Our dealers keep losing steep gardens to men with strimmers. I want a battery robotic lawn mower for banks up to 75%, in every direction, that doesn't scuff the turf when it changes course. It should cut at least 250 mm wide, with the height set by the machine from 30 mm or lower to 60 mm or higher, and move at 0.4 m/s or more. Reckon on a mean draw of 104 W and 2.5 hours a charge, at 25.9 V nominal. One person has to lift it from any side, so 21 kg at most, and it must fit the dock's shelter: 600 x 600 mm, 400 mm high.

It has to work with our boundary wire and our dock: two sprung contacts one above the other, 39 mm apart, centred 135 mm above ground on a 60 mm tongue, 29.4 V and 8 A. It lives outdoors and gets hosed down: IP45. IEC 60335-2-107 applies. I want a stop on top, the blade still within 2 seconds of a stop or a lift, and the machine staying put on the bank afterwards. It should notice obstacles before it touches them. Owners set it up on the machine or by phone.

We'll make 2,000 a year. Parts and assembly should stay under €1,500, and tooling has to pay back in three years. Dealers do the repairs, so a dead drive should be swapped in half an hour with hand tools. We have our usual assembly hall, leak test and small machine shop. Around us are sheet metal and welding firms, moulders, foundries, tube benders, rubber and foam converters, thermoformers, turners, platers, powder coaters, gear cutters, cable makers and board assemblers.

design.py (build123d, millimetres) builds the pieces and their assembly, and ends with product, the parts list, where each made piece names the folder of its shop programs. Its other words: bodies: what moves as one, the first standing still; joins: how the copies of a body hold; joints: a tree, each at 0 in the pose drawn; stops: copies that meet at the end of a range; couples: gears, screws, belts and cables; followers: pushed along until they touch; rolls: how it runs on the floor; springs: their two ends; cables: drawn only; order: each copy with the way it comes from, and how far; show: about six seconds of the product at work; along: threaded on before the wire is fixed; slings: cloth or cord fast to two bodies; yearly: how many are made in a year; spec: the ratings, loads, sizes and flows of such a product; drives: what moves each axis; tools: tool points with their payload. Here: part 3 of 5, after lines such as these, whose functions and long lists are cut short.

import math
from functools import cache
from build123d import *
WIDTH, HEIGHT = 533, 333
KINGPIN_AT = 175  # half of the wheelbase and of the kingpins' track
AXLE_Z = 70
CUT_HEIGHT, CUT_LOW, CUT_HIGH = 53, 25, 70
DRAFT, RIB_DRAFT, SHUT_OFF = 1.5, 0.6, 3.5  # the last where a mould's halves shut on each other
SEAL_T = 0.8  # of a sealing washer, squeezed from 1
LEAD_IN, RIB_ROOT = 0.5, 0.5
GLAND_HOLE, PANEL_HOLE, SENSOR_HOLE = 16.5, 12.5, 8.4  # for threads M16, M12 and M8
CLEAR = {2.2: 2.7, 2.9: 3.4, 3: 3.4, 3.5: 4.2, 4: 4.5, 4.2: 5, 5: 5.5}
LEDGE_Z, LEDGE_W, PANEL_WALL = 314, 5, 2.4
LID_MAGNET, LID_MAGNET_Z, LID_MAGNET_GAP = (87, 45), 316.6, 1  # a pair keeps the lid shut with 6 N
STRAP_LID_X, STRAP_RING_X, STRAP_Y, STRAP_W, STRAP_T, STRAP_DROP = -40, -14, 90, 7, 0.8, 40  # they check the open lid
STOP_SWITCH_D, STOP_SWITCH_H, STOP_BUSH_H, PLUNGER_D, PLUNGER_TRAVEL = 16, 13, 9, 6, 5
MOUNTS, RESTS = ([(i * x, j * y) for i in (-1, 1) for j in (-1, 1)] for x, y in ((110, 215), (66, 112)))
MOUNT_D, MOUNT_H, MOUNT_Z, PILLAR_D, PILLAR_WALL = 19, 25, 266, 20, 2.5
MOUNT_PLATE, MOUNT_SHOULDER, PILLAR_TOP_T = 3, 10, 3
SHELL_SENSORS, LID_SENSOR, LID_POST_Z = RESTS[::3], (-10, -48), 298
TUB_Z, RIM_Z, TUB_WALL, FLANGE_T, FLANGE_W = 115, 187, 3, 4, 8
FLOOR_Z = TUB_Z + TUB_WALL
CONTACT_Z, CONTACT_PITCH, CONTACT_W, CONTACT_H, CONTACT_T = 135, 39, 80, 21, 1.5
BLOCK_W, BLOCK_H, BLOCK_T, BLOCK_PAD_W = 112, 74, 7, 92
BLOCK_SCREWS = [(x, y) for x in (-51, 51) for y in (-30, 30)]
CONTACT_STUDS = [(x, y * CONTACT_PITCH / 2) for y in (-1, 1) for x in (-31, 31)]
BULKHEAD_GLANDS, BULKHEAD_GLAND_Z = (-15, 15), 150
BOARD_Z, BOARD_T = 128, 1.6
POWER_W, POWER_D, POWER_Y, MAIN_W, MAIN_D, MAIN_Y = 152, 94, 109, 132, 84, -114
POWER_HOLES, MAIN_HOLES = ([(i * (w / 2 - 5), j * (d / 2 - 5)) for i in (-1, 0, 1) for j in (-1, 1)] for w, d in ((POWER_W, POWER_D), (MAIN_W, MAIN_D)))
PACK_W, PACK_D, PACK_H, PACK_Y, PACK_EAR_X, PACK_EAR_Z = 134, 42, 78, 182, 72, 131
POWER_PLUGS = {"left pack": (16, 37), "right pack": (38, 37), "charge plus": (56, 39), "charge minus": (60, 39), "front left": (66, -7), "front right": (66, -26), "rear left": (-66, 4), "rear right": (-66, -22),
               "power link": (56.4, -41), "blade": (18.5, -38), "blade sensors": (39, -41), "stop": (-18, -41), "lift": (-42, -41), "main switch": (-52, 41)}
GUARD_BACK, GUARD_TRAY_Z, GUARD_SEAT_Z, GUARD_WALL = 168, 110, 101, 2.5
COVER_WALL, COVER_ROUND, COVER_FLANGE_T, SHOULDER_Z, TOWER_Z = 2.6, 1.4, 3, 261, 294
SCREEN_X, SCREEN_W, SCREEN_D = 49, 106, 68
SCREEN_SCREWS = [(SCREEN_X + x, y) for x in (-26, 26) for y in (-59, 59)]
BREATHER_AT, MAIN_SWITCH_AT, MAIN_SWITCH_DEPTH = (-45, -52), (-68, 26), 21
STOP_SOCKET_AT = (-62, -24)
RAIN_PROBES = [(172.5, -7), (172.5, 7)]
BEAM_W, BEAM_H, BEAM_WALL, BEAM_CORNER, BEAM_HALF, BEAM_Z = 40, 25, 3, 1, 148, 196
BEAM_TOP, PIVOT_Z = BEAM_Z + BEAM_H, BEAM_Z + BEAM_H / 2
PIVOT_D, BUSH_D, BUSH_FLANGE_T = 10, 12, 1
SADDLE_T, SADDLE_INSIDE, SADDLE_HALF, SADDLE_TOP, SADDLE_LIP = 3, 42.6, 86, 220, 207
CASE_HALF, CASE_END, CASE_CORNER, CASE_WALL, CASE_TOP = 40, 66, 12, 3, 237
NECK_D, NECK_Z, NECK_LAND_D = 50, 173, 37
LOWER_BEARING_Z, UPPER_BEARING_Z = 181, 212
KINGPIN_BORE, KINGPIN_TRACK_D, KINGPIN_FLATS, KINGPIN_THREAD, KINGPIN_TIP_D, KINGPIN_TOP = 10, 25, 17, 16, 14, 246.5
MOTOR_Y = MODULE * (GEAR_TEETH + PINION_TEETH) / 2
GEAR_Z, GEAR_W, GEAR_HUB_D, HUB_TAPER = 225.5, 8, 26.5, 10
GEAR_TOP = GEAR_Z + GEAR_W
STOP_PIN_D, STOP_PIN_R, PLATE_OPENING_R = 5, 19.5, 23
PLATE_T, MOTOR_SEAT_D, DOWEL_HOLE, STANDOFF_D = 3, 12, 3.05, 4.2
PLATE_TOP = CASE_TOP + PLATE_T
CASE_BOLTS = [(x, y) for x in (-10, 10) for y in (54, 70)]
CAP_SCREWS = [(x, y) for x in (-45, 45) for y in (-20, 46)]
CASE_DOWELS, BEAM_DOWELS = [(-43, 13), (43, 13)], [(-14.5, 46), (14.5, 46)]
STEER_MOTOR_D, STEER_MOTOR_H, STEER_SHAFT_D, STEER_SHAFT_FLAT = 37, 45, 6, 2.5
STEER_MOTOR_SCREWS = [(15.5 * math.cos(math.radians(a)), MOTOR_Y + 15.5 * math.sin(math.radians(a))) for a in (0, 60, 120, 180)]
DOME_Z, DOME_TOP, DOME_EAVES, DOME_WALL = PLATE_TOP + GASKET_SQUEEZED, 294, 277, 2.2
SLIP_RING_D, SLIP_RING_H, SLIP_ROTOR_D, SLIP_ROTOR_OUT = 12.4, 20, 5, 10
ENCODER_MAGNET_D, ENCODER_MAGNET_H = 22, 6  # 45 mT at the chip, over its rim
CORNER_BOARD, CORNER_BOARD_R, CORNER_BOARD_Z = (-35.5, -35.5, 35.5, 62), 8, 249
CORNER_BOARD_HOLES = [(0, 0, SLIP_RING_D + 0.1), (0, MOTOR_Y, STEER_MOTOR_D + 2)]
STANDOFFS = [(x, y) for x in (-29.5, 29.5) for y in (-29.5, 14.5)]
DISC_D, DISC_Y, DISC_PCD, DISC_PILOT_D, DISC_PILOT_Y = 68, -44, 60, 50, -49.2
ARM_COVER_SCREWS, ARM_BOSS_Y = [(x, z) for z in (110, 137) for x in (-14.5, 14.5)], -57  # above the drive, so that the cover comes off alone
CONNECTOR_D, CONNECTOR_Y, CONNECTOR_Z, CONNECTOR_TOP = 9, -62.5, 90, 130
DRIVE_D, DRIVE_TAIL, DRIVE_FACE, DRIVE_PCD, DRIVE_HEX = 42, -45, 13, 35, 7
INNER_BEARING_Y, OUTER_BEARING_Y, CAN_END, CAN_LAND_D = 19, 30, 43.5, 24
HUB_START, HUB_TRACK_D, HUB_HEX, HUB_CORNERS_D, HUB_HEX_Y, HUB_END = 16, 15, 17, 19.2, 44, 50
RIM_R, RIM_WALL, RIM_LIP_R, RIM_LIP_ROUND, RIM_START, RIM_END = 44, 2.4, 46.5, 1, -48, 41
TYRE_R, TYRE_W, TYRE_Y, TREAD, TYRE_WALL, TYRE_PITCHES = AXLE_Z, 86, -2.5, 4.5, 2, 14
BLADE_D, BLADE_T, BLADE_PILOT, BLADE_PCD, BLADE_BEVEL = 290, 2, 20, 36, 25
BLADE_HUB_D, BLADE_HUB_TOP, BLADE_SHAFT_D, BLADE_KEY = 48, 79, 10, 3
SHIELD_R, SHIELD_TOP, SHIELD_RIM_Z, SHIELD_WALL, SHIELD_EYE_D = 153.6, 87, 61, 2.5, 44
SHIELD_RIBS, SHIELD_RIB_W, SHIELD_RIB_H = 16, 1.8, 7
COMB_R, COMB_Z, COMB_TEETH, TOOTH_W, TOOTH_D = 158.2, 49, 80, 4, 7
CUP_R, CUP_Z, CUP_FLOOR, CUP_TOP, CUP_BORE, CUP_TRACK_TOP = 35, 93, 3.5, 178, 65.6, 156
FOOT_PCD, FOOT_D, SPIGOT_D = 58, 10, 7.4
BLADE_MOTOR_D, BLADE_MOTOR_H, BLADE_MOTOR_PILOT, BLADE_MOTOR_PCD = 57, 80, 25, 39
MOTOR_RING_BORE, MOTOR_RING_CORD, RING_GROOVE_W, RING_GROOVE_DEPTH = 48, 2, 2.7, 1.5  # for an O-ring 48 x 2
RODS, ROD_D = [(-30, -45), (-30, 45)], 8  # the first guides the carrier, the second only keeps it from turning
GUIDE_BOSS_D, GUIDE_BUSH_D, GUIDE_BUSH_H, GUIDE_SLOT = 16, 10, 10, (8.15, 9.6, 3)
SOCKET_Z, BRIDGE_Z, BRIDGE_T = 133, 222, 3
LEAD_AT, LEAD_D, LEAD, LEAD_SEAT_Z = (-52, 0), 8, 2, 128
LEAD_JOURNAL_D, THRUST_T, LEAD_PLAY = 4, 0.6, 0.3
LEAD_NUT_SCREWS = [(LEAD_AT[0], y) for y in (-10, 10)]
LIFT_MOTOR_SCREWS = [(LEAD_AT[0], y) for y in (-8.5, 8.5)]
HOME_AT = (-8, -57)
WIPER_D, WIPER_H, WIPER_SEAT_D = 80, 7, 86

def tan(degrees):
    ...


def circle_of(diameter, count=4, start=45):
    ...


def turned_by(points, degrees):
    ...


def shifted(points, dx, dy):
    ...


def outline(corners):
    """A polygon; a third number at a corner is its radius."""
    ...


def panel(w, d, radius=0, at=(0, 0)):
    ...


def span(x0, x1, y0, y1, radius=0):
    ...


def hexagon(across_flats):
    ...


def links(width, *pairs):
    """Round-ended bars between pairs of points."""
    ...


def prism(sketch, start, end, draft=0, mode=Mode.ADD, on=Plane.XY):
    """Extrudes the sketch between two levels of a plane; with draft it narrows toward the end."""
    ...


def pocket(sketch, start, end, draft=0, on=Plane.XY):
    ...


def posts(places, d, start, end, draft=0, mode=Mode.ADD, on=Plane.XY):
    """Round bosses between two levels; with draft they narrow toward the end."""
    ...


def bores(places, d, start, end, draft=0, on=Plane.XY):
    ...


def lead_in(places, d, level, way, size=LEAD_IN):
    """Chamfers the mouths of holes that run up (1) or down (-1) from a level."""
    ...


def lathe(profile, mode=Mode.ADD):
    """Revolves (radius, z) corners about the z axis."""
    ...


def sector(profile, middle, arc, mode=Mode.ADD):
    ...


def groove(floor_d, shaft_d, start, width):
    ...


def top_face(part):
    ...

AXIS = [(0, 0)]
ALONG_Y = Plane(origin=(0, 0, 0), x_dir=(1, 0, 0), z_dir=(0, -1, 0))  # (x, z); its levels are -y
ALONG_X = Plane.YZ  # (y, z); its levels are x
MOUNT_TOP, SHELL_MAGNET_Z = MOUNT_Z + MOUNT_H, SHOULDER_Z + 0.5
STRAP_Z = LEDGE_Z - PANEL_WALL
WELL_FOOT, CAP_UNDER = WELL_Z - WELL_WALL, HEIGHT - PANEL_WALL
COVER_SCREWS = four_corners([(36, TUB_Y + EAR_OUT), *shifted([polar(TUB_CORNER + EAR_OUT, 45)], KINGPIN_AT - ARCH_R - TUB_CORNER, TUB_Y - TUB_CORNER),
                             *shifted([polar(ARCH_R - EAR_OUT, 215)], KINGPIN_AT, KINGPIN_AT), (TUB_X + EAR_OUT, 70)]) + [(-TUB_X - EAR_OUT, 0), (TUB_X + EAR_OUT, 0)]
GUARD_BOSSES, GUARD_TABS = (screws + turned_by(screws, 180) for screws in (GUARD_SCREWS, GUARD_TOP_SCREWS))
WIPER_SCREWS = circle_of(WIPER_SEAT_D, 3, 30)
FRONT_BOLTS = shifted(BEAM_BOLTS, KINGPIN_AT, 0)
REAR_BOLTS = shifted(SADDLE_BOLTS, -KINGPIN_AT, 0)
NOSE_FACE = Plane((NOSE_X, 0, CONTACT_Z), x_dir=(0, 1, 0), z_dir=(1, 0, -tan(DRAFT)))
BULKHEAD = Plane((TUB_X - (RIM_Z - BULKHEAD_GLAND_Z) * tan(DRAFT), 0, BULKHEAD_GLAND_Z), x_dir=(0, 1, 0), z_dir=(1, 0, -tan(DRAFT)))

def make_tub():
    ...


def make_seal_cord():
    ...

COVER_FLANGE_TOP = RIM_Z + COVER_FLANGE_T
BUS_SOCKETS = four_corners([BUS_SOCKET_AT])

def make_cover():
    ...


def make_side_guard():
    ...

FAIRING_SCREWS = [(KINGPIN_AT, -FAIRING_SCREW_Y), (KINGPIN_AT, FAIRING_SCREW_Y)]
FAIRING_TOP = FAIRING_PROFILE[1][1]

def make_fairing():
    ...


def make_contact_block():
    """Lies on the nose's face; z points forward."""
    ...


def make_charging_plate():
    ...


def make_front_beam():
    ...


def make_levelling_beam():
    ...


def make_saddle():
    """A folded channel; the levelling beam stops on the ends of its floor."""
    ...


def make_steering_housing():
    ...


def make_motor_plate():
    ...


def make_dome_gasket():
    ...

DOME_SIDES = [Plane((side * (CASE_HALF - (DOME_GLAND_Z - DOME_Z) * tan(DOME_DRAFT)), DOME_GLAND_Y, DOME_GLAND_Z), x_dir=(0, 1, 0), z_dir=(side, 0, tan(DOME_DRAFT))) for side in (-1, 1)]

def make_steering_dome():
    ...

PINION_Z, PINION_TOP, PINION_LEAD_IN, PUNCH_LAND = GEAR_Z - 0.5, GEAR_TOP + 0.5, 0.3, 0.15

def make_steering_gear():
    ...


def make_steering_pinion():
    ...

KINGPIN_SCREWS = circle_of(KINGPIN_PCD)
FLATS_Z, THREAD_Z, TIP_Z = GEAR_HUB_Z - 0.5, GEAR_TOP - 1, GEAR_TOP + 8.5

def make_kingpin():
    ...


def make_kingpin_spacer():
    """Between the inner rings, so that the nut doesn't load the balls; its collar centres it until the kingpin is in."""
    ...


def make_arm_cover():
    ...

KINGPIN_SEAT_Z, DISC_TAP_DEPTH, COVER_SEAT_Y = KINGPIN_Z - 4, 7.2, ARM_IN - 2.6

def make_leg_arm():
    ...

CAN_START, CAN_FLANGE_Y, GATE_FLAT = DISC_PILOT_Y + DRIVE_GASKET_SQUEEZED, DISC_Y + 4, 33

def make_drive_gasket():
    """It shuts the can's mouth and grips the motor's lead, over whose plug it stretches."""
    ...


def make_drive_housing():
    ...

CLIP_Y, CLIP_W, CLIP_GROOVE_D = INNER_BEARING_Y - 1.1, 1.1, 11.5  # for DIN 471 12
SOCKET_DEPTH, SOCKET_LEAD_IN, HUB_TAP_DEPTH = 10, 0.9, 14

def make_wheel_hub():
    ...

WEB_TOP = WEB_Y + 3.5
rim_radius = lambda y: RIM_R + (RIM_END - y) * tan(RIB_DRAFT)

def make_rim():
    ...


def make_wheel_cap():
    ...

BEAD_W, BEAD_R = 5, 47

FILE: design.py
@cache
def carcass(wall=0):
    """The tyre without its tread, about its own middle plane; with a wall, the room inside."""
    r, half = TYRE_R - TREAD - wall, TYRE_W / 2 - wall
    with BuildPart() as body:
        with BuildSketch(Plane.XZ) as section:
            Circle(r)
            add(span(0, r, -half, half), mode=Mode.INTERSECT)
            fillet([v for v in section.vertices() if v.X > 1 and abs(v.Y) > 1], 6 - wall)
        revolve(axis=Axis.Z)
    return body.part


# Tread blocks: the latitude of each, and where it stands within a pitch
TREAD_BLOCKS = [(-6.2, 5), (6.2, 7), (-17.5, 18), (17.5, 20)]
TREAD_BLOCK, TREAD_DRAFT, LUG_TURN, LUG_ARC = 13.6, 18, 6, 9.5
SHOULDER_LUG = [(56, 26.5), (63.5, 28.5), (59, 37.5), (56.5, 37.5), (55.5, 40.5), (52.5, 44.3), (48, 44.3), (48, 37)]
LUG_DIMPLES = [(1, 0.42, 5.4, 1.4), (4, 0.5, 2.4, 0.8), (5, 0.5, 2.4, 0.7)]  # the lug's edge that each lies on, how far along it, its diameter and depth


def make_tyre():
    half, root = TYRE_W / 2, TYRE_R - TREAD - 1.2
    with BuildPart() as pitch:
        for latitude, turn in TREAD_BLOCKS:
            facing = Plane(Rot(0, 0, turn) * Rot(0, 90 - latitude, 0))
            prism(panel(TREAD_BLOCK, TREAD_BLOCK + 0.8), root, TYRE_R + 0.5, TREAD_DRAFT, on=facing)
            pocket(panel(5, 5), TYRE_R + 0.5, TYRE_R - 1.2, TREAD_DRAFT, on=facing)
        Sphere(TYRE_R, rotation=(0, 0, 180), mode=Mode.INTERSECT)
        # A lug runs from each shoulder down the side wall
        for side in (-1, 1):
            sector([(r, side * z) for r, z in SHOULDER_LUG], LUG_TURN, LUG_ARC)
            for k, share, d, depth in LUG_DIMPLES:
                a, b = (Vector(r, 0, side * z) for r, z in SHOULDER_LUG[k:k + 2])
                facing = Plane(Rot(0, 0, LUG_TURN) * Plane(a + (b - a) * share, x_dir=(0, 1, 0), z_dir=(b - a).cross(Vector(0, -side, 0))).location)
                bores(AXIS, d, 0.2, -depth, TREAD_DRAFT, on=facing)
    with BuildPart() as tyre:
        add(carcass())
        with PolarLocations(0, TYRE_PITCHES):
            add(pitch.part)
        add(carcass(TYRE_WALL), mode=Mode.SUBTRACT)
        for side in (-1, 1):
            posts(AXIS, 2 * BEAD_R, side * (half - BEAD_W), side * (half + 0.5))
        lathe([(0, -half - 2), (rim_radius(TYRE_Y - half - 2) + 0.03, -half - 2), (rim_radius(TYRE_Y + half + 2) + 0.03, half + 2), (0, half + 2)], Mode.SUBTRACT)
        lead_in(AXIS, 2 * rim_radius(TYRE_Y - half), -half - 0.5, 1, 0.7 * RIM_LIP_ROUND)  # it clears the radius at the rim's lip
    return tyre.part


# ---------------------------------------------------------------- cutter and lift

BLADE_TOP = CUT_HEIGHT + BLADE_T
BLADE_SCREWS = circle_of(BLADE_PCD)
BLADE_MOTOR_SCREWS = circle_of(BLADE_MOTOR_PCD)
BLADE_TIP, BLADE_ROOT = (BLADE_D / 2 - 0.2, 7), (34, 34)
BLADE_EDGE_FROM = 85  # where the ground edges begin, along each point


def blade_plan():
    (tx, ty), (rx, ry) = BLADE_TIP, BLADE_ROOT
    return outline([(*p, *r) for a in (0, 90, 180, 270) for p, r in zip(turned_by([(tx, -ty), (tx, ty), (rx, ry)], a), ((), (), (25,)))])


def blade_edges(start=BLADE_EDGE_FROM):
    """The eight ground edges, each with the metal on its left."""
    (tx, ty), (rx, ry) = BLADE_TIP, BLADE_ROOT
    y = lambda x: ty + (ry - ty) * (tx - x) / (tx - rx)
    a, b = start, tx + 5
    return [turned_by(edge, turn) for turn in (0, 90, 180, 270) for edge in ([(a, -y(a)), (b, -y(b))], [(b, y(b)), (a, y(a))])]


def make_blade():
    with BuildPart() as blade:
        prism(blade_plan(), CUT_HEIGHT, BLADE_TOP)
        bores(AXIS, BLADE_PILOT + 0.2, CUT_HEIGHT, BLADE_TOP)
        bores(BLADE_SCREWS, CLEAR[5], CUT_HEIGHT, BLADE_TOP)
        for a, b in blade_edges():
            along = Vector(*b) - Vector(*a)
            across = Plane((*a, CUT_HEIGHT), x_dir=(-along.Y, along.X, 0), z_dir=along)
            pocket(outline([(0, 0), (8, 8 * tan(BLADE_BEVEL)), (-1, 8 * tan(BLADE_BEVEL)), (-1, 0)]), 0, along.length, on=across)
    return blade.part


BLADE_HUB_Z, BLADE_FLANGE_TOP, BLADE_HUB_LEAD_IN = CUT_HEIGHT - 1, BLADE_TOP + 8, 0.3
BLADE_HUB_LOWER = [(BLADE_PILOT / 2 - 0.5, BLADE_HUB_Z), (BLADE_PILOT / 2, BLADE_HUB_Z + 0.5), (BLADE_PILOT / 2, BLADE_TOP), (BLADE_HUB_D / 2, BLADE_TOP)]
BLADE_HUB_UPPER = [(BLADE_HUB_D / 2, BLADE_FLANGE_TOP), (12, BLADE_FLANGE_TOP), (12, BLADE_HUB_TOP - 0.6), (11.4, BLADE_HUB_TOP)]
KEY_REACH = BLADE_SHAFT_D / 2 + 1.4  # DIN 6885 keyway


def make_blade_hub():
    with BuildPart() as hub:
        lathe([(BLADE_SHAFT_D / 2, BLADE_HUB_Z), *BLADE_HUB_LOWER, *BLADE_HUB_UPPER, (BLADE_SHAFT_D / 2, BLADE_HUB_TOP)])
        pocket(span(0, KEY_REACH, -BLADE_KEY / 2, BLADE_KEY / 2), BLADE_HUB_Z, BLADE_HUB_TOP)
        lead_in(AXIS, BLADE_SHAFT_D, BLADE_HUB_TOP, -1, BLADE_HUB_LEAD_IN)
        bores(BLADE_SCREWS, 5, BLADE_TOP, BLADE_FLANGE_TOP)
    return hub.part


SHIELD_Z, SHIELD_SCREWS, SHIELD_TAP_DEPTH = SHIELD_TOP - SHIELD_WALL, circle_of(FOOT_PCD, 4, 180 / SHIELD_RIBS), 8.2


def shield_section(grow=0):
    """Half of the shield's pan."""
    low = SHIELD_RIM_Z + min(grow, 0)
    return [(0, low), (SHIELD_R + grow, low), (SHIELD_R - 0.8 + grow, SHIELD_TOP - 3 + grow, 5 + grow), (60, SHIELD_TOP + grow), (0, SHIELD_TOP + grow)]


def make_blade_shield():
    with BuildPart() as shield:
        lathe(shield_section())
        # The comb: each tooth is widest at the rim, where the mould parts, and runs up over the pan's edge
        with BuildPart(mode=Mode.PRIVATE) as tooth:
            root = span(COMB_R - TOOTH_D, COMB_R, -TOOTH_W / 2, TOOTH_W / 2)
            prism(root, SHIELD_RIM_Z, SHIELD_TOP - 2.5, 2.5)
            prism(root, SHIELD_RIM_Z, COMB_Z, DRAFT)
        with PolarLocations(0, COMB_TEETH):
            add(tooth.part)
        with BuildPart(mode=Mode.SUBTRACT):
            lathe(shield_section(-SHIELD_WALL))
            posts(AXIS, WIDTH, SHIELD_RIM_Z, SHIELD_TOP, mode=Mode.INTERSECT)
        # Ribs run from under the carrier's cup to the edge
        eye, under_cup = SHIELD_EYE_D / 2 + 2, CUP_Z - 0.8
        with BuildPart(mode=Mode.PRIVATE) as rib:
            prism(span(eye, SHIELD_R - 2, -SHIELD_RIB_W / 2, SHIELD_RIB_W / 2), SHIELD_TOP - 4, SHIELD_TOP + SHIELD_RIB_H + 1, RIB_DRAFT)
            prism(outline([(eye, SHIELD_TOP - 1), (eye, under_cup), (CUP_R + 2, under_cup), (CUP_R + 4, SHIELD_TOP + SHIELD_RIB_H), (90, SHIELD_TOP + SHIELD_RIB_H), (SHIELD_R - 1, SHIELD_TOP - 1.5),
                           (SHIELD_R - 1, SHIELD_TOP - 4), (60, SHIELD_TOP - 1)]), -2, 2, mode=Mode.INTERSECT, on=ALONG_Y)
        with PolarLocations(0, SHIELD_RIBS):
            add(rib.part)
        # The blade draws air through the eye, over the cup's floor
        bores(AXIS, SHIELD_EYE_D, SHIELD_Z, SHIELD_TOP)
        bores(SHIELD_SCREWS, SPIGOT_D + 0.4, SHIELD_Z, SHIELD_TOP)
    return shield.part


GUIDE_LOW, GUIDE_HIGH = SOCKET_Z + CUT_HEIGHT - CUT_LOW, BRIDGE_Z - (CUT_HIGH - CUT_HEIGHT)
CUP_FLANGE_Z, BLADE_MOTOR_Z = CUP_TOP - 3, CUP_Z + CUP_FLOOR
CUP_STOCK, CUP_DRAFT, CUP_GATE_X = 0.25, 0.5, LEAD_AT[0] - 9.5


@cache
def carrier_casting():
    """The cup round the blade motor, which takes its heat, before it is machined."""
    with BuildPart() as carrier:
        posts(AXIS, 2 * (CUP_R + CUP_STOCK), CUP_Z, CUP_FLANGE_Z, -CUP_DRAFT)
        with BuildSketch() as plan:
            add(links(26, (AXIS[0], LEAD_AT), *[(AXIS[0], p) for p in RODS], (RODS[0], LEAD_AT), (RODS[1], LEAD_AT), (RODS[0], HOME_AT), (AXIS[0], HOME_AT)))
            Circle(CUP_R + 4)
        prism(plan.sketch, CUP_FLANGE_Z, CUP_TOP, 3)
        pocket(span(CUP_GATE_X - 10, CUP_GATE_X, -30, 30), CUP_FLANGE_Z, CUP_TOP)  # a flat for the gate
        posts(RODS, GUIDE_BOSS_D, CUP_FLANGE_Z, GUIDE_LOW, DRAFT)
        posts(RODS, GUIDE_BOSS_D, CUP_TOP, GUIDE_HIGH, 1)
        bores(RODS[1:], 12.2, GUIDE_HIGH, CUP_TOP, 1.9)
        posts(LEAD_NUT_SCREWS, 6.6, CUP_FLANGE_Z, CUP_FLANGE_Z - 3, 3)
        posts([HOME_AT], 13, CUP_TOP, CUP_TOP + 3, 3)
        # Feet for the shield; their spigots take its screws' load
        posts(SHIELD_SCREWS, FOOT_D - 1, CUP_Z, SHIELD_TOP, 2)
        posts(SHIELD_SCREWS, SPIGOT_D, SHIELD_TOP, SHIELD_Z, 3)
        bores(AXIS, CUP_BORE, CUP_TOP, BLADE_MOTOR_Z, 1.1)
        bores(AXIS, BLADE_MOTOR_PILOT + 0.2, CUP_Z, BLADE_MOTOR_Z, -5)
        r = MOTOR_RING_BORE / 2 - 0.1
        lathe([(r, BLADE_MOTOR_Z - RING_GROOVE_DEPTH), (r + RING_GROOVE_W, BLADE_MOTOR_Z - RING_GROOVE_DEPTH), (r + RING_GROOVE_W + 0.2, BLADE_MOTOR_Z), (r - 0.2, BLADE_MOTOR_Z)], Mode.SUBTRACT)
        bores([LEAD_AT], 12.4, CUP_FLANGE_Z, CUP_TOP, -6)
        bores([HOME_AT], 8.1, CUP_TOP, CUP_TOP + 3, -6)
    return carrier.part


CUP_TRACK = [(CUP_R - 1, CUP_Z), (CUP_R, CUP_Z + 2.5), (CUP_R, CUP_TRACK_TOP), (CUP_R + 2, CUP_TRACK_TOP + 2)]


def make_carrier():
    with BuildPart() as carrier:
        add(carrier_casting())
        # The track of the wiper seal is turned to 70 h9
        lathe([*CUP_TRACK, (CUP_R + 2, CUP_Z)], Mode.SUBTRACT)
        bores(RODS[:1], GUIDE_BUSH_D, GUIDE_LOW, GUIDE_HIGH)
        pocket(panel(*GUIDE_SLOT, RODS[1]), GUIDE_LOW, CUP_TOP)
        bores(BLADE_MOTOR_SCREWS, CLEAR[4], CUP_Z, BLADE_MOTOR_Z)
        bores(SHIELD_SCREWS, 4, SHIELD_Z, SHIELD_Z + SHIELD_TAP_DEPTH)
        bores(LEAD_NUT_SCREWS, 3, CUP_FLANGE_Z - 3, CUP_TOP)
    return carrier.part


ROD_TAP_DEPTH = 12


def make_guide_rod():
    with BuildPart() as rod:
        lathe([(0, FLOOR_Z), (ROD_D / 2 - 0.5, FLOOR_Z), (ROD_D / 2, FLOOR_Z + 0.5), (ROD_D / 2, BRIDGE_Z - 0.5), (ROD_D / 2 - 0.5, BRIDGE_Z), (0, BRIDGE_Z)])
        bores(AXIS, 4, FLOOR_Z, FLOOR_Z + ROD_TAP_DEPTH)
        bores(AXIS, 4, BRIDGE_Z - ROD_TAP_DEPTH, BRIDGE_Z)
    return rod.part


def make_lift_bridge():
    with BuildPart() as bridge:
        prism(links(28, (RODS[0], LEAD_AT), (RODS[1], LEAD_AT), RODS, (RODS[0], HOME_AT)), BRIDGE_Z, BRIDGE_Z + BRIDGE_T)
        bores(RODS, CLEAR[4], BRIDGE_Z, BRIDGE_Z + BRIDGE_T)
        bores([LEAD_AT], 7.2, BRIDGE_Z, BRIDGE_Z + BRIDGE_T)
        bores(LIFT_MOTOR_SCREWS, CLEAR[3], BRIDGE_Z, BRIDGE_Z + BRIDGE_T)
        bores([HOME_AT], SENSOR_HOLE, BRIDGE_Z, BRIDGE_Z + BRIDGE_T)
    return bridge.part


# ---------------------------------------------------------------- boards


def chassis_board(w, d, holes):
    with BuildPart() as board:
        prism(panel(w, d, 3), 0, BOARD_T)
        bores(holes, 3.2, 0, BOARD_T)
    return board.part


def make_power_board():
    with BuildPart() as board:
        add(chassis_board(POWER_W, POWER_D, POWER_HOLES))
        # For the pegs of the Mega-Fit headers
        for name, peg in (("left pack", 8), ("right pack", 8), ("blade", 10.9)):
            bores(shifted([(-peg, -2.3), (peg, -2.3)], *POWER_PLUGS[name]), 3, 0, BOARD_T)
    return board.part


def make_main_board():
    return chassis_board(MAIN_W, MAIN_D, MAIN_HOLES)


def make_corner_board():
    """The slip ring stands in one hole, and the steering motor passes through the other."""
    x0, y0, x1, y1 = CORNER_BOARD
    with BuildPart() as board:
        prism(span(x0, x1, y0, y1, CORNER_BOARD_R), 0, BOARD_T)
        for x, y, d in CORNER_BOARD_HOLES:
            bores([(x, y)], d, 0, BOARD_T)
        bores(STANDOFFS, 3.2, 0, BOARD_T)
    return board.part


# ---------------------------------------------------------------- bought parts, to their catalogue sizes

SOCKET = {3: 2.5, 4: 3, 5: 4}

CAP_HEAD, BUTTON_HEAD, SUNK_HEAD = {3: 5.5, 4: 7, 5: 8.5}, {3: (5.7, 1.65), 4: (7.6, 2.2), 5: (9.5, 2.75)}, {3: 6.72, 4: 8.96}
PAN_HEAD = {2.2: (4.2, 1.8), 2.9: (5.5, 2.4), 4.2: (8, 3.5)}


def shank(d, length):
    return [(0, -length), (0.39 * d, -length), (d / 2, 0.12 * d - length)]


def make_cap_screw(d, length):
    r = CAP_HEAD[d] / 2
    with BuildPart() as screw:
        lathe([*shank(d, length), (d / 2, 0), (r, 0), (r, 0.9 * d), (0.9 * r, d), (0, d)])
        pocket(hexagon(SOCKET[d]), d, 0.45 * d)
    return screw.part


def make_button_screw(d, length):
    r, h = BUTTON_HEAD[d][0] / 2, BUTTON_HEAD[d][1]
    with BuildPart() as screw:
        lathe([*shank(d, length), (d / 2, 0), (r, 0), (r, 0.15 * h), (0.75 * r, 0.7 * h), (0.42 * r, h), (0, h)])
        pocket(hexagon(0.6 * d), h, 0.3 * h)
    return screw.part


def make_sunk_screw(d, length):
    r = SUNK_HEAD[d] / 2
    with BuildPart() as screw:
        lathe([*shank(d, length), (d / 2, d / 2 - r), (r, 0), (0, 0)])
        pocket(hexagon(0.65 * d), 0, -0.44 * d)
    return screw.part


def make_tapping_screw(d, length):
    r, h = PAN_HEAD[d][0] / 2, PAN_HEAD[d][1]
    with BuildPart() as screw:
        lathe([(0, -length), (0.1 * d, -length), (d / 2, 0.8 * d - length), (d / 2, 0), (r, 0), (r, 0.58 * h), (0.65 * r, h), (0, h)])
        for size in ((r, 0.2 * d), (0.2 * d, r)):
            pocket(panel(*size), h, 0.46 * h)
    return screw.part


def make_set_screw(d, length):
    with BuildPart() as screw:
        lathe([*shank(d, length), (d / 2, 0), (0, 0)])
        pocket(hexagon(d / 2), 0, -d / 2)
    return screw.part


def make_nut(d, across_flats, height):
    with BuildPart() as nut:
        prism(hexagon(across_flats), 0, height)
        bores(AXIS, d, 0, height)
    return nut.part


def make_lock_nut():
    with BuildPart() as nut:
        prism(hexagon(7), 0, 3.2)
        lathe([(0, 3.2), (3.3, 3.2), (3.3, 4.5), (2.8, 5), (0, 5)])
        bores(AXIS, 4, 0, 5)
    return nut.part


def make_shoulder_screw():
    with BuildPart() as screw:
        lathe([*shank(5, 9.5), (2.5, 0), (3, 0), (3, MOUNT_SHOULDER), (5, MOUNT_SHOULDER), (5, MOUNT_SHOULDER + 4.5), (0, MOUNT_SHOULDER + 4.5)])
        pocket(hexagon(3), MOUNT_SHOULDER + 4.5, MOUNT_SHOULDER + 2)
    return screw.part


TERMINAL_T, TERMINAL_OUT, TERMINAL_H = 0.8, 7.5, 8


def make_ring_terminal():
    with BuildPart() as terminal:
        posts(AXIS, 8, 0, TERMINAL_T)
        prism(span(0, TERMINAL_OUT, -2, 2), 0, TERMINAL_T)
        posts([(TERMINAL_OUT, 0)], 4.6, 0, TERMINAL_H)
        bores(AXIS, 4.3, 0, TERMINAL_T)
    return terminal.part


def make_o_ring(bore, cord):
    with BuildPart() as ring:
        Torus((bore + cord) / 2, cord / 2)
    return ring.part


def make_grommet():
    with BuildPart() as grommet:
        r, big = SLIP_ROTOR_D / 2 - 0.1, KINGPIN_BORE / 2 + 0.55
        lathe([(r + 0.6, -1.5), (6.5, -1.5), (6.5, 0), (big, 0), (big, 6), (big - 1, 8), (r, 8), (r, 0)])
    return grommet.part


def make_slip_ring():
    with BuildPart() as ring:
        lathe([(0, 0), (SLIP_RING_D / 2 - 0.4, 0), (SLIP_RING_D / 2, 0.4), (SLIP_RING_D / 2, SLIP_RING_H - 1), (SLIP_RING_D / 2 - 1, SLIP_RING_H), (0, SLIP_RING_H)])
        bores(AXIS, SLIP_ROTOR_D + 0.1, 0, SLIP_RING_H - 3)
    return ring.part


def make_wheel_connector():
    """Plug and socket, mated."""
    r, middle = CONNECTOR_D / 2, (CONNECTOR_Z + CONNECTOR_TOP) / 2
    with BuildPart() as connector:
        lathe([(0, CONNECTOR_Z), (r - 1, CONNECTOR_Z), (r, CONNECTOR_Z + 3), (r, middle - 0.5), (r - 0.5, middle), (r, middle + 0.5), (r, CONNECTOR_TOP - 3), (r - 1, CONNECTOR_TOP), (0, CONNECTOR_TOP)])
    return connector.part


SOCKET_TAIL, BUS_PLUG_Z, BUS_PLUG_H = 10, 6, 42
STOP_PLUG_Z, STOP_PLUG_OUTLET = 4, (0, -18, 11)


def make_panel_socket(thread_d, across_flats, flange, nose_d, nose):
    """Its flange stands on the origin."""
    with BuildPart() as socket:
        posts(AXIS, thread_d, -SOCKET_TAIL, 0)
        prism(hexagon(across_flats), 0, flange)
        posts(AXIS, nose_d, flange, flange + nose)
    return socket.part


def make_bus_plug():
    with BuildPart() as plug:
        lathe([(6, 0), (8, 0), (8, 13), (7, 13), (7, 28), (4.5, BUS_PLUG_H), (0, BUS_PLUG_H), (0, 9), (6, 9)])
    return plug.part


def make_stop_plug():
    x, y, z = STOP_PLUG_OUTLET
    with BuildPart() as plug:
        lathe([(4, 0), (5, 0), (5, z + 4.5, 2), (0, z + 4.5), (0, 6.5), (4, 6.5)])
        posts([(x, z)], 8, 0, -y, 3, on=ALONG_Y)
    return plug.part


PLUNGER_COLLAR_Z = WELL_FOOT - 3


def make_stop_switch():
    """It hangs under the well's floor, with its bush through it."""
    top = WELL_FOOT + STOP_BUSH_H
    with BuildPart() as switch:
        posts(AXIS, STOP_SWITCH_D, WELL_FOOT - STOP_SWITCH_H, WELL_FOOT)
        posts(AXIS, 12, WELL_FOOT, top)
        bores(AXIS, PLUNGER_D + 0.1, PLUNGER_COLLAR_Z, top)
        bores(AXIS, PLUNGER_D + 3.2, PLUNGER_COLLAR_Z - 2 - PLUNGER_TRAVEL, PLUNGER_COLLAR_Z)
    return switch.part


def make_stop_plunger():
    r = PLUNGER_D / 2
    with BuildPart() as plunger:
        lathe([(0, PLUNGER_COLLAR_Z - 2), (r + 1.5, PLUNGER_COLLAR_Z - 2), (r + 1.5, PLUNGER_COLLAR_Z), (r, PLUNGER_COLLAR_Z), (r, CAP_UNDER, 2), (0, CAP_UNDER)])
    return plunger.part


def make_main_switch():
    with BuildPart() as switch:
        lathe([(0, -MAIN_SWITCH_DEPTH), (6, -MAIN_SWITCH_DEPTH), (6, 0), (8.5, 0), (8.5, 1), (7, 2), (4.5, 2), (4.5, 4.5, 0.8), (0, 4.5)])
    return switch.part


def make_lid_strap():
    """It hangs in a loop while the lid is shut."""
    z, back, front = STRAP_Z - STRAP_T / 2, STRAP_LID_X + 6, STRAP_RING_X - 6
    with BuildPart() as strap:
        with BuildSketch() as side:
            with BuildLine():
                FilletPolyline((STRAP_LID_X - 4, z), (back, z), (back, z - STRAP_DROP), (front, z - STRAP_DROP), (front, z), (STRAP_RING_X + 4, z), radius=2.5)
            trace(line_width=STRAP_T)
        prism(side.sketch, -STRAP_W / 2, STRAP_W / 2, on=ALONG_Y)
        bores([(STRAP_LID_X, 0), (STRAP_RING_X, 0)], 3, STRAP_Z - STRAP_T, STRAP_Z)
    return strap.part


def make_sleeve(bore, outside, start, end):
    """Washers, inserts, standoffs, bearing rings and ring magnets."""
    with BuildPart() as sleeve:
        posts(AXIS, outside, start, end)
        bores(AXIS, bore, start, end)
    return sleeve.part


def make_pin(d, length):
    r, c = d / 2, min(0.1 * d, length / 15)
    with BuildPart() as pin:
        lathe([(0, 0), (r - c, 0), (r, c), (r, length - c), (r - c, length), (0, length)])
    return pin.part


PIN_GRIP = SADDLE_INSIDE + 2 * SADDLE_T + 0.4


def make_clevis_pin():
    r, end = PIVOT_D / 2 - 0.02, PIN_GRIP + 4
    with BuildPart() as pin:
        lathe([(0, -3), (7, -3), (7, 0), (r, 0), (r, end - 0.8), (r - 0.8, end), (0, end)])
        groove(8, PIVOT_D, PIN_GRIP, 1.05)  # for DIN 6799 8
    return pin.part


def make_flanged_bush(length=12):
    bore, r = PIVOT_D / 2 + 0.03, BUSH_D / 2 + 0.025
    with BuildPart() as bush:
        lathe([(bore, -BUSH_FLANGE_T), (9, -BUSH_FLANGE_T), (9, 0), (r, 0), (r, length - 1.5), (r - 0.4, length - 1), (bore, length - 1)])
    return bush.part


def make_lip_seal(shaft, outside, height, grip=0.2):
    r, big = shaft / 2, outside / 2
    with BuildPart() as seal:
        lathe([(r + 1.2, 0), (big, 0), (big, height), (big - 1.5, height), (big - 1.5, 1.5), (r + 2.2, 1.5), (r + 1.6, height - 1), (r + 0.4, height - 1), (r - grip, 0.6 * height)])
    return seal.part


def make_circlip():
    with BuildPart() as clip:
        posts([(0, -0.3)], 15.6, 0, 1)
        posts([(-2.2, 7.3), (2.2, 7.3)], 3.3, 0, 1)
        bores(AXIS, CLIP_GROOVE_D, 0, 1)
        pocket(span(-0.5, 0.5, 0, 10), 0, 1)
    return clip.part


def make_e_clip():
    with BuildPart() as clip:
        posts(AXIS, 16, 0, 1)
        bores(AXIS, 8, 0, 1)
        pocket(outline([(0, -3.3), (3, -3.3), (9, -4.5), (9, 4.5), (3, 3.3), (0, 3.3)]), 0, 1)
    return clip.part


GLAND_H = 25


def make_gland():
    with BuildPart() as gland:
        lathe([(0, -8), (8, -8), (8, 0), (7.6, 0), (7.6, 5.5), (10.6, 5.5), (10.6, 19), (7.6, GLAND_H), (0, GLAND_H)])
        prism(hexagon(19), 0, 3.5)
        bores(AXIS, 9.6, -8, GLAND_H)
    return gland.part


def make_breather():
    with BuildPart() as vent:
        lathe([(0, -8), (8, -8), (8, 3), (9, 3), (9, 5, 1), (0, 5)])
        prism(hexagon(19), 0, 3)
        bores(AXIS, 8, -8, 2)
    return vent.part


def make_weld_stud():
    with BuildPart() as stud:
        lathe([*shank(4, 20), (2, -0.9), (2.75, -0.9), (2.75, 0), (0, 0)])
    return stud.part


def make_shell_mount():
    """A spanner holds its lower plate, through the handle's window, while its screw is turned."""
    r = MOUNT_D / 2 - 0.5
    with BuildPart() as mount:
        lathe([*shank(5, 8), (2.5, 0), (r, 0), (r, MOUNT_PLATE), (r - 1.2, MOUNT_H / 2), (r, MOUNT_H - MOUNT_PLATE), (r, MOUNT_H), (0, MOUNT_H)])
        for z in (0, MOUNT_H - MOUNT_PLATE):
            prism(hexagon(MOUNT_D), z, z + MOUNT_PLATE)
        bores(AXIS, 5, MOUNT_H - 11, MOUNT_H)
    return mount.part


def make_wheel_gearmotor():
    with BuildPart() as motor:
        r = DRIVE_D / 2
        lathe([(0, DRIVE_TAIL), (r - 1, DRIVE_TAIL), (r, DRIVE_TAIL + 1), (r, -24), (r - 0.6, -23.5), (r, -23), (r, DRIVE_FACE), (13.97, DRIVE_FACE), (13.97, DRIVE_FACE + 2), (0, DRIVE_FACE + 2)])
        bores(AXIS, 9.1, DRIVE_FACE - 10, DRIVE_FACE + 2)
        bores(circle_of(DRIVE_PCD), 4, DRIVE_FACE - 11, DRIVE_FACE)
    return motor.part


def make_wheel_gearmotor_shaft():
    with BuildPart() as shaft:
        posts(AXIS, 9, DRIVE_FACE - 9.9, DRIVE_FACE + 2.5)
        end = HUB_START + SOCKET_DEPTH - 1
        prism(hexagon(DRIVE_HEX), DRIVE_FACE + 2.5, end)
        lathe([(DRIVE_HEX / 2 - LEAD_IN, end), (DRIVE_HEX, end), (DRIVE_HEX, end - DRIVE_HEX / 2 - LEAD_IN)], Mode.SUBTRACT)
    return shaft.part


def make_gearmotor(d, height, pilot, shaft, screws):
    """Stands on its face, with the shaft downward."""
    with BuildPart() as motor:
        lathe([(0, -2.5), (pilot / 2 - 0.4, -2.5), (pilot / 2, -2.1), (pilot / 2, 0), (d / 2, 0), (d / 2, height / 2), (d / 2 - 0.6, height / 2), (d / 2 - 0.6, height - 1), (d / 2 - 1.6, height), (0, height)])
        bores(AXIS, shaft + 0.1, -2.5, 12)
        bores(screws, 3, 0, 7)
    return motor.part


def make_gearmotor_shaft(d, flat, shoulder, length):
    """What it drives stops where its flat ends."""
    with BuildPart() as shaft:
        lathe([(0, -length), (d / 2 - 0.4, -length), (d / 2, 0.4 - length), (d / 2, 11.9), (0, 11.9)])
        pocket(span(flat, d, -d, d), -length, -shoulder)
    return shaft.part


def make_blade_motor():
    r, top = BLADE_MOTOR_D / 2, BLADE_MOTOR_Z + BLADE_MOTOR_H
    with BuildPart() as motor:
        lathe([(0, CUP_Z), (BLADE_MOTOR_PILOT / 2, CUP_Z), (BLADE_MOTOR_PILOT / 2, BLADE_MOTOR_Z), (r, BLADE_MOTOR_Z), (r, top - 2), (r - 2, top), (0, top)])
        bores(AXIS, 12.1, CUP_Z, BLADE_MOTOR_Z + 8)
        bores(AXIS, 31, BLADE_MOTOR_Z + 12, top - 14)
        bores(AXIS, 12.1, BLADE_MOTOR_Z + 8, top - 3)
        bores(BLADE_MOTOR_SCREWS, 4, BLADE_MOTOR_Z, BLADE_MOTOR_Z + 11)
    return motor.part


def make_blade_rotor():
    top = BLADE_MOTOR_Z + BLADE_MOTOR_H
    with BuildPart() as rotor:
        r = BLADE_SHAFT_D / 2 - 0.01
        lathe([(0, BLADE_HUB_Z + 1), (r - 0.8, BLADE_HUB_Z + 1), (r, BLADE_HUB_Z + 1.8), (r, BLADE_HUB_TOP), (0, BLADE_HUB_TOP)])
        posts(AXIS, 12, BLADE_HUB_TOP, top - 3.1)
        posts(AXIS, 30, BLADE_MOTOR_Z + 12.1, top - 14.1)
        prism(span(0, KEY_REACH - 0.2, -BLADE_KEY / 2 + 0.02, BLADE_KEY / 2 - 0.02), BLADE_HUB_Z + 8, BLADE_HUB_TOP - 3)
        bores(AXIS, 5, BLADE_HUB_Z, BLADE_HUB_Z + 13)
    return rotor.part


LEAD_Z, LEAD_TOP = LEAD_SEAT_Z + THRUST_T, BRIDGE_Z - THRUST_T - LEAD_PLAY
GRUB_Z, LIFT_SHAFT_FLAT = LEAD_TOP - 5, 1.5


def make_lead_screw():
    """A thrust washer at each end keeps its load off the gearmotor."""
    with BuildPart() as screw:
        r = LEAD_JOURNAL_D / 2
        lathe([(0, LEAD_Z - 6), (r - 0.5, LEAD_Z - 6), (r, LEAD_Z - 5.5), (r, LEAD_Z), (LEAD_D / 2 - 0.4, LEAD_Z), (LEAD_D / 2, LEAD_Z + 0.4), (LEAD_D / 2, LEAD_TOP - 15), (5, LEAD_TOP - 15), (5, LEAD_TOP), (0, LEAD_TOP)])
        bores(AXIS, 4.02, LEAD_TOP - 13, LEAD_TOP)
        bores([(0, GRUB_Z)], 3, 0, 5, on=ALONG_X)
    return screw.part


def make_lead_nut():
    lugs = shifted(LEAD_NUT_SCREWS, -LEAD_AT[0], 0)
    with BuildPart() as nut:
        prism(links(12, lugs), 0, 3.5)
        posts(AXIS, 12, -12, 0)
        bores(AXIS, LEAD_D + 0.1, -12, 3.5)
        bores(lugs, CLEAR[3], 0, 3.5)
    return nut.part


def make_battery_pack():
    ears = [(-PACK_EAR_X, 0), (PACK_EAR_X, 0)]
    with BuildPart() as pack:
        prism(panel(PACK_W, PACK_D, 9), FLOOR_Z + 0.3, FLOOR_Z + PACK_H)
        prism(links(11, ears), PACK_EAR_Z, PACK_EAR_Z + 4)
        bores(ears, CLEAR[4.2], PACK_EAR_Z, PACK_EAR_Z + 4)
    return pack.part


def make_lugged_box(w, d, h, lug, spigot=0):
    lugs = [(-lug, 0), (lug, 0)]
    with BuildPart() as box:
        prism(panel(w, d, 3), 0, h)
        fillet(top_face(box).edges(), 1.5)
        prism(links(9, lugs), 0, 2.5)
        bores(lugs, CLEAR[2.9], 0, 2.5)
        if spigot:
            bores(AXIS, 14, 0, SEAL_T)
            posts(AXIS, spigot, -5, SEAL_T)
    return box.part


def screen_seal(room=0):
    return panel(SCREEN_D + 6 + room, SCREEN_W + 6 + room, 4.5) - panel(SCREEN_D + 2 - room, SCREEN_W + 2 - room, 2.5)


def make_screen_seal():
    with BuildPart() as seal:
        prism(screen_seal(), 0, 1)
    return seal.part


def make_touchscreen():
    with BuildPart() as screen:
        prism(panel(SCREEN_D + 8, SCREEN_W + 22, 9), 0, 2.5)
        prism(panel(SCREEN_D, SCREEN_W, 2), -11, 0)
        pocket(panel(54, 95), 2.1, 2.5)
        pocket(screen_seal(0.4), 0, SEAL_T)
        bores(shifted(SCREEN_SCREWS, -SCREEN_X, 0), CLEAR[2.9], 0, 2.5)
    return screen.part


def make_tyre_foam():
    with BuildPart() as foam:
        add(carcass(TYRE_WALL + 0.05))
        posts(AXIS, 2 * TYRE_R, BEAD_W - TYRE_W / 2 + 0.1, TYRE_W / 2 - BEAD_W - 0.1, mode=Mode.INTERSECT)
        bores(AXIS, 2 * rim_radius(RIM_START), -TYRE_W, TYRE_W)
    return foam.part


# ---------------------------------------------------------------- where the copies stand

FLIP = Rot(180, 0, 0)
CORNER_NAMES = ["front right", "front left", "rear right", "rear left"]
CORNER_SIGNS = [(1, -1), (1, 1), (-1, -1), (-1, 1)]
CORNERS = [Pos(i * KINGPIN_AT, j * KINGPIN_AT) * Rot(0, 0, 90 + 90 * j) for i, j in CORNER_SIGNS]
AXLES = [c * Pos(0, 0, AXLE_Z) * Rot(-90, 0, 0) for c in CORNERS]
GLAND_SIDES = [i * j > 0 for i, j in CORNER_SIGNS]  # which hole of the dome faces the tub
DOME_GLANDS = [c * DOME_SIDES[s].location for c, s in zip(CORNERS, GLAND_SIDES)]
DOME_VENTS = [c * DOME_SIDES[not s].location for c, s in zip(CORNERS, GLAND_SIDES)]
SIDES = [Rot(0, 0, a) for a in (0, 90, 180, 270)]
FRONT, REAR = Pos(KINGPIN_AT, 0), Pos(-KINGPIN_AT, 0)
PIVOT = Pos(-KINGPIN_AT, 0, PIVOT_Z) * Rot(0, 90, 0)
NOSE = NOSE_FACE.location
REED_LENGTH, REED_Z = 45, GUIDE_HIGH + 2  # the home reed, which its nuts set


def at(points, z, turn=Rot(0, 0, 0)):
    return [Pos(x, y, z) * turn for x, y in points]


def copies(piece, *levels):
    """The piece at each place of the last list, within each place of the lists before it."""
    places = [Location()]
    for level in levels:
        places = [a * b for a in places for b in level]
    return [place * piece for place in places]


# Each gland, breather or socket with the wall that it passes
GLANDS = [*[(g, DOME_WALL) for g in DOME_GLANDS], *[(BULKHEAD.location * Pos(y, 0), TUB_WALL) for y in BULKHEAD_GLANDS]]
BREATHERS = [*[(g, DOME_WALL) for g in DOME_VENTS], (Pos(*BREATHER_AT, TOWER_Z), COVER_WALL)]
SOCKETS = [(g, COVER_FLANGE_T) for g in at(BUS_SOCKETS, COVER_FLANGE_TOP, Rot(0, 0, 30))]
STOP_SOCKET = Pos(*STOP_SOCKET_AT, TOWER_Z + SEAL_T)
MAIN_SWITCH = Pos(*MAIN_SWITCH_AT, TOWER_Z)
# On a charging stud or a rain probe the terminal lies between two nuts
TERMINALS = [*[NOSE * Pos(*stud, -TUB_WALL - 3.2) * FLIP * Rot(0, 0, 180) for stud in CONTACT_STUDS[1::2]], *at(RAIN_PROBES, FAIRING_TOP - PANEL_WALL - 3.2, FLIP)]

if __name__ == "__main__":
    small_screw, large_screw, lock_nut = make_tapping_screw(2.9, 9.5), make_tapping_screw(4.2, 16), make_lock_nut()
    kingpin_bearings = at(AXIS, LOWER_BEARING_Z) + at(AXIS, UPPER_BEARING_Z)
    hub_bearings = at(AXIS, INNER_BEARING_Y) + at(AXIS, OUTER_BEARING_Y)
    steer_motor = at([(0, MOTOR_Y)], PLATE_TOP)
    lift_motor = Pos(*LEAD_AT, BRIDGE_Z + BRIDGE_T)
    assembly = Compound(children=[
        Pos() * make_tub(),  # Tub-1
        Pos() * make_seal_cord(),  # Seal cord-1
        Pos() * make_cover(),  # Cover-1
        *copies(large_screw, at(COVER_SCREWS, COVER_FLANGE_TOP)),  # Cover screw
        *copies(make_sleeve(5, 6, -8, 0), at(FRONT_BOLTS, BEAM_Z) + at(REAR_BOLTS, RIM_Z) + at(MOUNTS, MOUNT_TOP, FLIP)),  # Insert
        *copies(make_side_guard(), SIDES[::2]),  # Side guard
        *copies(large_screw, at(GUARD_BOSSES, GUARD_SEAT_Z - GUARD_WALL, FLIP) + at(GUARD_TABS, RIM_Z)),  # Guard screw
        NOSE * make_contact_block(),  # Contact block-1
        *copies(make_button_screw(4, 12), [NOSE], at(BLOCK_SCREWS, 3)),  # Block screw
        *copies(make_charging_plate(), [NOSE], at([(0, -CONTACT_PITCH / 2), (0, CONTACT_PITCH / 2)], BLOCK_T)),  # Charging plate
        *copies(make_weld_stud(), [NOSE], at(CONTACT_STUDS, BLOCK_T)),  # Contact stud
        *copies(lock_nut, [NOSE], at(BLOCK_SCREWS + CONTACT_STUDS[::2], -TUB_WALL, FLIP)),  # Nose nut
        Pos() * make_fairing(),  # Fairing-1
        *copies(make_tapping_screw(4.2, 9.5), at(FAIRING_SCREWS, BEAM_TOP + PANEL_WALL)),  # Fairing screw
        *copies(make_cap_screw(4, 16), at(RAIN_PROBES, FAIRING_TOP)),  # Rain probe
        *copies(make_nut(4, 7, 3.2), TERMINALS, at(AXIS, -3.2)),  # Stud nut
        *copies(make_ring_terminal(), TERMINALS),  # Ring terminal
        *copies(lock_nut, TERMINALS, at(AXIS, TERMINAL_T)),  # Terminal nut
        FRONT * make_front_beam(),  # Front beam-1
        *copies(make_cap_screw(5, 10), at(FRONT_BOLTS, BEAM_Z + BEAM_WALL)),  # Beam screw with thread lock
        REAR * make_levelling_beam(),  # Levelling beam-1
        REAR * make_saddle(),  # Saddle-1
        *copies(make_button_screw(5, 10), at(REAR_BOLTS, RIM_Z + SADDLE_T)),  # Saddle screw with thread lock
        PIVOT * Pos(0, 0, -PIN_GRIP / 2 + 0.2) * make_clevis_pin(),  # Pivot pin-1
        *copies(make_flanged_bush(), [PIVOT], at(AXIS, -BEAM_W / 2) + at(AXIS, BEAM_W / 2, FLIP)),  # Pivot bush
        PIVOT * Pos(0, 0, PIN_GRIP / 2 + 0.22) * make_e_clip(),  # Pivot clip-1
        *copies(make_steering_housing(), CORNERS),  # Steering housing
        *copies(make_cap_screw(5, 12), CORNERS, at(CASE_BOLTS, BEAM_TOP - BEAM_WALL, FLIP)),  # Housing screw with thread lock
        *copies(make_sleeve(27.6, 42, 0, 12), CORNERS, kingpin_bearings),  # Kingpin bearing outer ring
        *copies(make_sleeve(20, 27, 0, 12), CORNERS, kingpin_bearings),  # Kingpin bearing inner ring
        *copies(make_lip_seal(KINGPIN_TRACK_D, 42, 7), CORNERS, at(AXIS, NECK_Z + 0.7)),  # Kingpin seal
        *copies(make_kingpin(), CORNERS),  # Kingpin
        *copies(make_kingpin_spacer(), CORNERS),  # Kingpin spacer
        *copies(make_grommet(), CORNERS, at(AXIS, KINGPIN_TOP, FLIP)),  # Kingpin grommet
        *copies(make_steering_gear(), CORNERS),  # Steering gear
        *copies(make_pin(STOP_PIN_D, 14), CORNERS, at([(0, -STOP_PIN_R)], GEAR_Z)),  # Stop pin
        *copies(make_nut(KINGPIN_THREAD, 24, 8), CORNERS, at(AXIS, GEAR_TOP)),  # Kingpin nut with thread lock
        *copies(make_sleeve(KINGPIN_TIP_D + 0.1, ENCODER_MAGNET_D, 0, ENCODER_MAGNET_H), CORNERS, at(AXIS, TIP_Z)),  # Encoder magnet
        *copies(make_motor_plate(), CORNERS),  # Motor plate
        *copies(make_pin(3, 10), CORNERS, at(CASE_DOWELS, PLATE_TOP - 10)),  # Plate dowel
        *copies(make_pin(3, 10), CORNERS, at(BEAM_DOWELS, BEAM_TOP - BEAM_WALL)),  # Beam dowel
        *copies(make_gearmotor(STEER_MOTOR_D, STEER_MOTOR_H, MOTOR_SEAT_D - 0.04, STEER_SHAFT_D, shifted(STEER_MOTOR_SCREWS, 0, -MOTOR_Y)), CORNERS, steer_motor),  # Steering gearmotor
        *copies(make_gearmotor_shaft(STEER_SHAFT_D, STEER_SHAFT_FLAT, PLATE_TOP - PINION_TOP, 15), CORNERS, steer_motor),  # Steering gearmotor shaft
        *copies(make_sunk_screw(3, 8), CORNERS, at(STEER_MOTOR_SCREWS, CASE_TOP, FLIP)),  # Steering motor screw with thread lock
        *copies(make_steering_pinion(), CORNERS, at([(0, MOTOR_Y)], 0)),  # Steering pinion
        *copies(make_sleeve(3, STANDOFF_D, 0, CORNER_BOARD_Z - CASE_TOP), CORNERS, at(STANDOFFS, CASE_TOP)),  # Standoff
        *copies(make_corner_board(), CORNERS, at(AXIS, CORNER_BOARD_Z)),  # Corner board
        *copies(make_cap_screw(3, 8), CORNERS, at(STANDOFFS, CORNER_BOARD_Z + BOARD_T)),  # Corner board screw
        *copies(make_slip_ring(), CORNERS, at(AXIS, CORNER_BOARD_Z)),  # Slip ring
        *copies(make_pin(SLIP_ROTOR_D, SLIP_ROTOR_OUT + SLIP_RING_H - 3.1), CORNERS, at(AXIS, CORNER_BOARD_Z - SLIP_ROTOR_OUT)),  # Slip ring rotor
        *copies(make_dome_gasket(), CORNERS, at(AXIS, PLATE_TOP)),  # Dome gasket
        *copies(make_steering_dome(), CORNERS),  # Steering dome
        *copies(make_cap_screw(4, 16), CORNERS, at(CAP_SCREWS, DOME_Z + 3)),  # Dome screw
        *copies(make_sleeve(16, 20, 0, 1), [g for g, wall in GLANDS + BREATHERS + SOCKETS]),  # Gland seal
        *copies(make_gland(), [g for g, wall in GLANDS], at(AXIS, SEAL_T)),  # Gland
        *copies(make_breather(), [g for g, wall in BREATHERS], at(AXIS, SEAL_T)),  # Breather
        *copies(make_panel_socket(16, 19, BUS_PLUG_Z - 2, 12, 10), [g for g, wall in SOCKETS], at(AXIS, SEAL_T)),  # Bus socket
        *copies(make_bus_plug(), [g for g, wall in SOCKETS], at(AXIS, SEAL_T + BUS_PLUG_Z)),  # Bus plug
        *copies(make_nut(16, 20, 4), [g * Pos(0, 0, -wall) * FLIP for g, wall in GLANDS + BREATHERS + SOCKETS]),  # Gland nut
        *copies(make_leg_arm(), CORNERS),  # Leg arm
        *copies(make_cap_screw(4, 10), CORNERS, at(KINGPIN_SCREWS, KINGPIN_SEAT_Z, FLIP)),  # Kingpin screw with thread lock
        *copies(make_arm_cover(), CORNERS),  # Arm cover
        *copies(make_drive_gasket(), AXLES, at(AXIS, DISC_PILOT_Y)),  # Drive gasket
        *copies(make_tapping_screw(2.9, 13), AXLES, at([(x, AXLE_Z - z) for x, z in ARM_COVER_SCREWS], COVER_SEAT_Y)),  # Arm cover screw
        *copies(make_wheel_connector(), CORNERS, at([(0, CONNECTOR_Y)], 0)),  # Wheel connector
        *copies(make_drive_housing(), AXLES),  # Drive housing
        *copies(make_cap_screw(4, 10), AXLES, at(circle_of(DISC_PCD), CAN_FLANGE_Y)),  # Drive flange screw with thread lock
        *copies(make_wheel_gearmotor(), AXLES),  # Wheel gearmotor
        *copies(make_wheel_gearmotor_shaft(), AXLES),  # Wheel gearmotor shaft
        *copies(make_cap_screw(4, 40), AXLES, at(circle_of(DRIVE_PCD), CAN_END)),  # Wheel motor screw with thread lock
        *copies(make_sleeve(17.7, 28, 0, 8), AXLES, hub_bearings),  # Hub bearing outer ring
        *copies(make_sleeve(12, 17.1, 0, 8), AXLES, hub_bearings),  # Hub bearing inner ring
        *copies(make_lip_seal(HUB_TRACK_D, 28, 4), AXLES, at(AXIS, CAN_END - 0.5, FLIP)),  # Hub seal
        *copies(make_wheel_hub(), AXLES),  # Wheel hub
        *copies(make_circlip(), AXLES, at(AXIS, CLIP_Y + 0.05)),  # Hub circlip
        *copies(make_rim(), AXLES),  # Rim
        *copies(make_tyre(), AXLES, at(AXIS, TYRE_Y, Rot(0, 0, 84))),  # Tyre
        *copies(make_tyre_foam(), AXLES, at(AXIS, TYRE_Y)),  # Tyre foam
        *copies(make_sleeve(5.3, 15, 0, 1.2), AXLES, at(AXIS, WEB_TOP)),  # Wheel washer
        *copies(make_button_screw(5, 12), AXLES, at(AXIS, WEB_TOP + 1.2)),  # Wheel screw with thread lock
        *copies(make_wheel_cap(), AXLES),  # Wheel cap
        Pos(0, 0, FLOOR_Z + WIPER_H) * FLIP * make_lip_seal(2 * CUP_R, WIPER_D, WIPER_H, 0.6),  # Wiper seal-1
        *copies(make_sleeve(3.2, 9, 0, 0.8), at(WIPER_SCREWS, FLOOR_Z + WIPER_H)),  # Wiper washer
        *copies(make_tapping_screw(2.9, 6.5), at(WIPER_SCREWS, FLOOR_Z + WIPER_H + 0.8)),  # Wiper screw
        *copies(make_guide_rod(), at(RODS, 0)),  # Guide rod
        *copies(make_sleeve(4, 8, 0, 1), at(RODS, TUB_Z, FLIP)),  # Rod seal
        *copies(make_button_screw(4, 12), at(RODS, TUB_Z - SEAL_T, FLIP)),  # Rod screw with thread lock
        Pos() * make_carrier(),  # Carrier-1
        *copies(make_sleeve(ROD_D + 0.06, GUIDE_BUSH_D + 0.04, 0, GUIDE_BUSH_H), at(RODS[:1], GUIDE_LOW) + at(RODS[:1], GUIDE_HIGH - GUIDE_BUSH_H)),  # Guide bush

        Pos(0, 0, BLADE_MOTOR_Z - RING_GROOVE_DEPTH / 2) * make_o_ring(MOTOR_RING_BORE, MOTOR_RING_CORD),  # Motor O-ring-1
        Pos() * make_blade_motor(),  # Blade motor-1
        Pos() * make_blade_rotor(),  # Blade motor rotor-1
        Pos() * make_blade_shield(),  # Blade shield-1
        *copies(make_sleeve(4.3, 12, 0, 1), at(SHIELD_SCREWS, SHIELD_Z, FLIP)),  # Shield washer
        *copies(make_button_screw(4, 8), at(SHIELD_SCREWS, SHIELD_Z - 1, FLIP)),  # Shield screw with thread lock
        *copies(make_cap_screw(4, 12), at(BLADE_MOTOR_SCREWS, CUP_Z, FLIP)),  # Blade motor screw with thread lock
        Pos() * make_blade_hub(),  # Blade hub-1
        Pos(0, 0, BLADE_HUB_Z) * FLIP * make_sleeve(5.3, 15, 0, 2),  # Blade washer-1
        Pos() * make_blade(),  # Blade-1
        *copies(make_button_screw(5, 10), at(BLADE_SCREWS, CUT_HEIGHT, FLIP) + at(AXIS, BLADE_HUB_Z - 2, FLIP)),  # Blade screw with thread lock
        Pos(*LEAD_AT, CUP_TOP) * make_lead_nut(),  # Lead nut-1
        *copies(make_cap_screw(3, 8), at(LEAD_NUT_SCREWS, CUP_TOP + 3.5)),  # Lead nut screw
        Pos(*LEAD_AT) * make_lead_screw(),  # Lead screw-1
        *copies(make_sleeve(4.2, 9, 0, THRUST_T), at([LEAD_AT], LEAD_SEAT_Z) + at([LEAD_AT], LEAD_TOP)),  # Thrust washer
        Pos(LEAD_AT[0] + LIFT_SHAFT_FLAT + 4, LEAD_AT[1], GRUB_Z) * Rot(0, 90, 0) * make_set_screw(3, 4),  # Set screw with thread lock-1
        Pos() * make_lift_bridge(),  # Lift bridge-1
        *copies(make_cap_screw(4, 10), at(RODS, BRIDGE_Z + BRIDGE_T)),  # Bridge screw with thread lock
        lift_motor * make_gearmotor(25, 56, 7, 4, shifted(LIFT_MOTOR_SCREWS, -LEAD_AT[0], 0)),  # Lift gearmotor-1
        lift_motor * make_gearmotor_shaft(4, LIFT_SHAFT_FLAT, 4, 16),  # Lift gearmotor shaft-1
        *copies(make_cap_screw(3, 8), at(LIFT_MOTOR_SCREWS, BRIDGE_Z, FLIP)),  # Lift motor screw with thread lock
        *copies(make_pin(8, 3), at(SHELL_SENSORS, SHELL_MAGNET_Z) + at([HOME_AT], CUP_TOP) + at([LID_MAGNET], LID_MAGNET_Z - 3) + at([LID_MAGNET], LID_MAGNET_Z + LID_MAGNET_GAP) + at([LID_SENSOR], LID_POST_Z)),  # Magnet
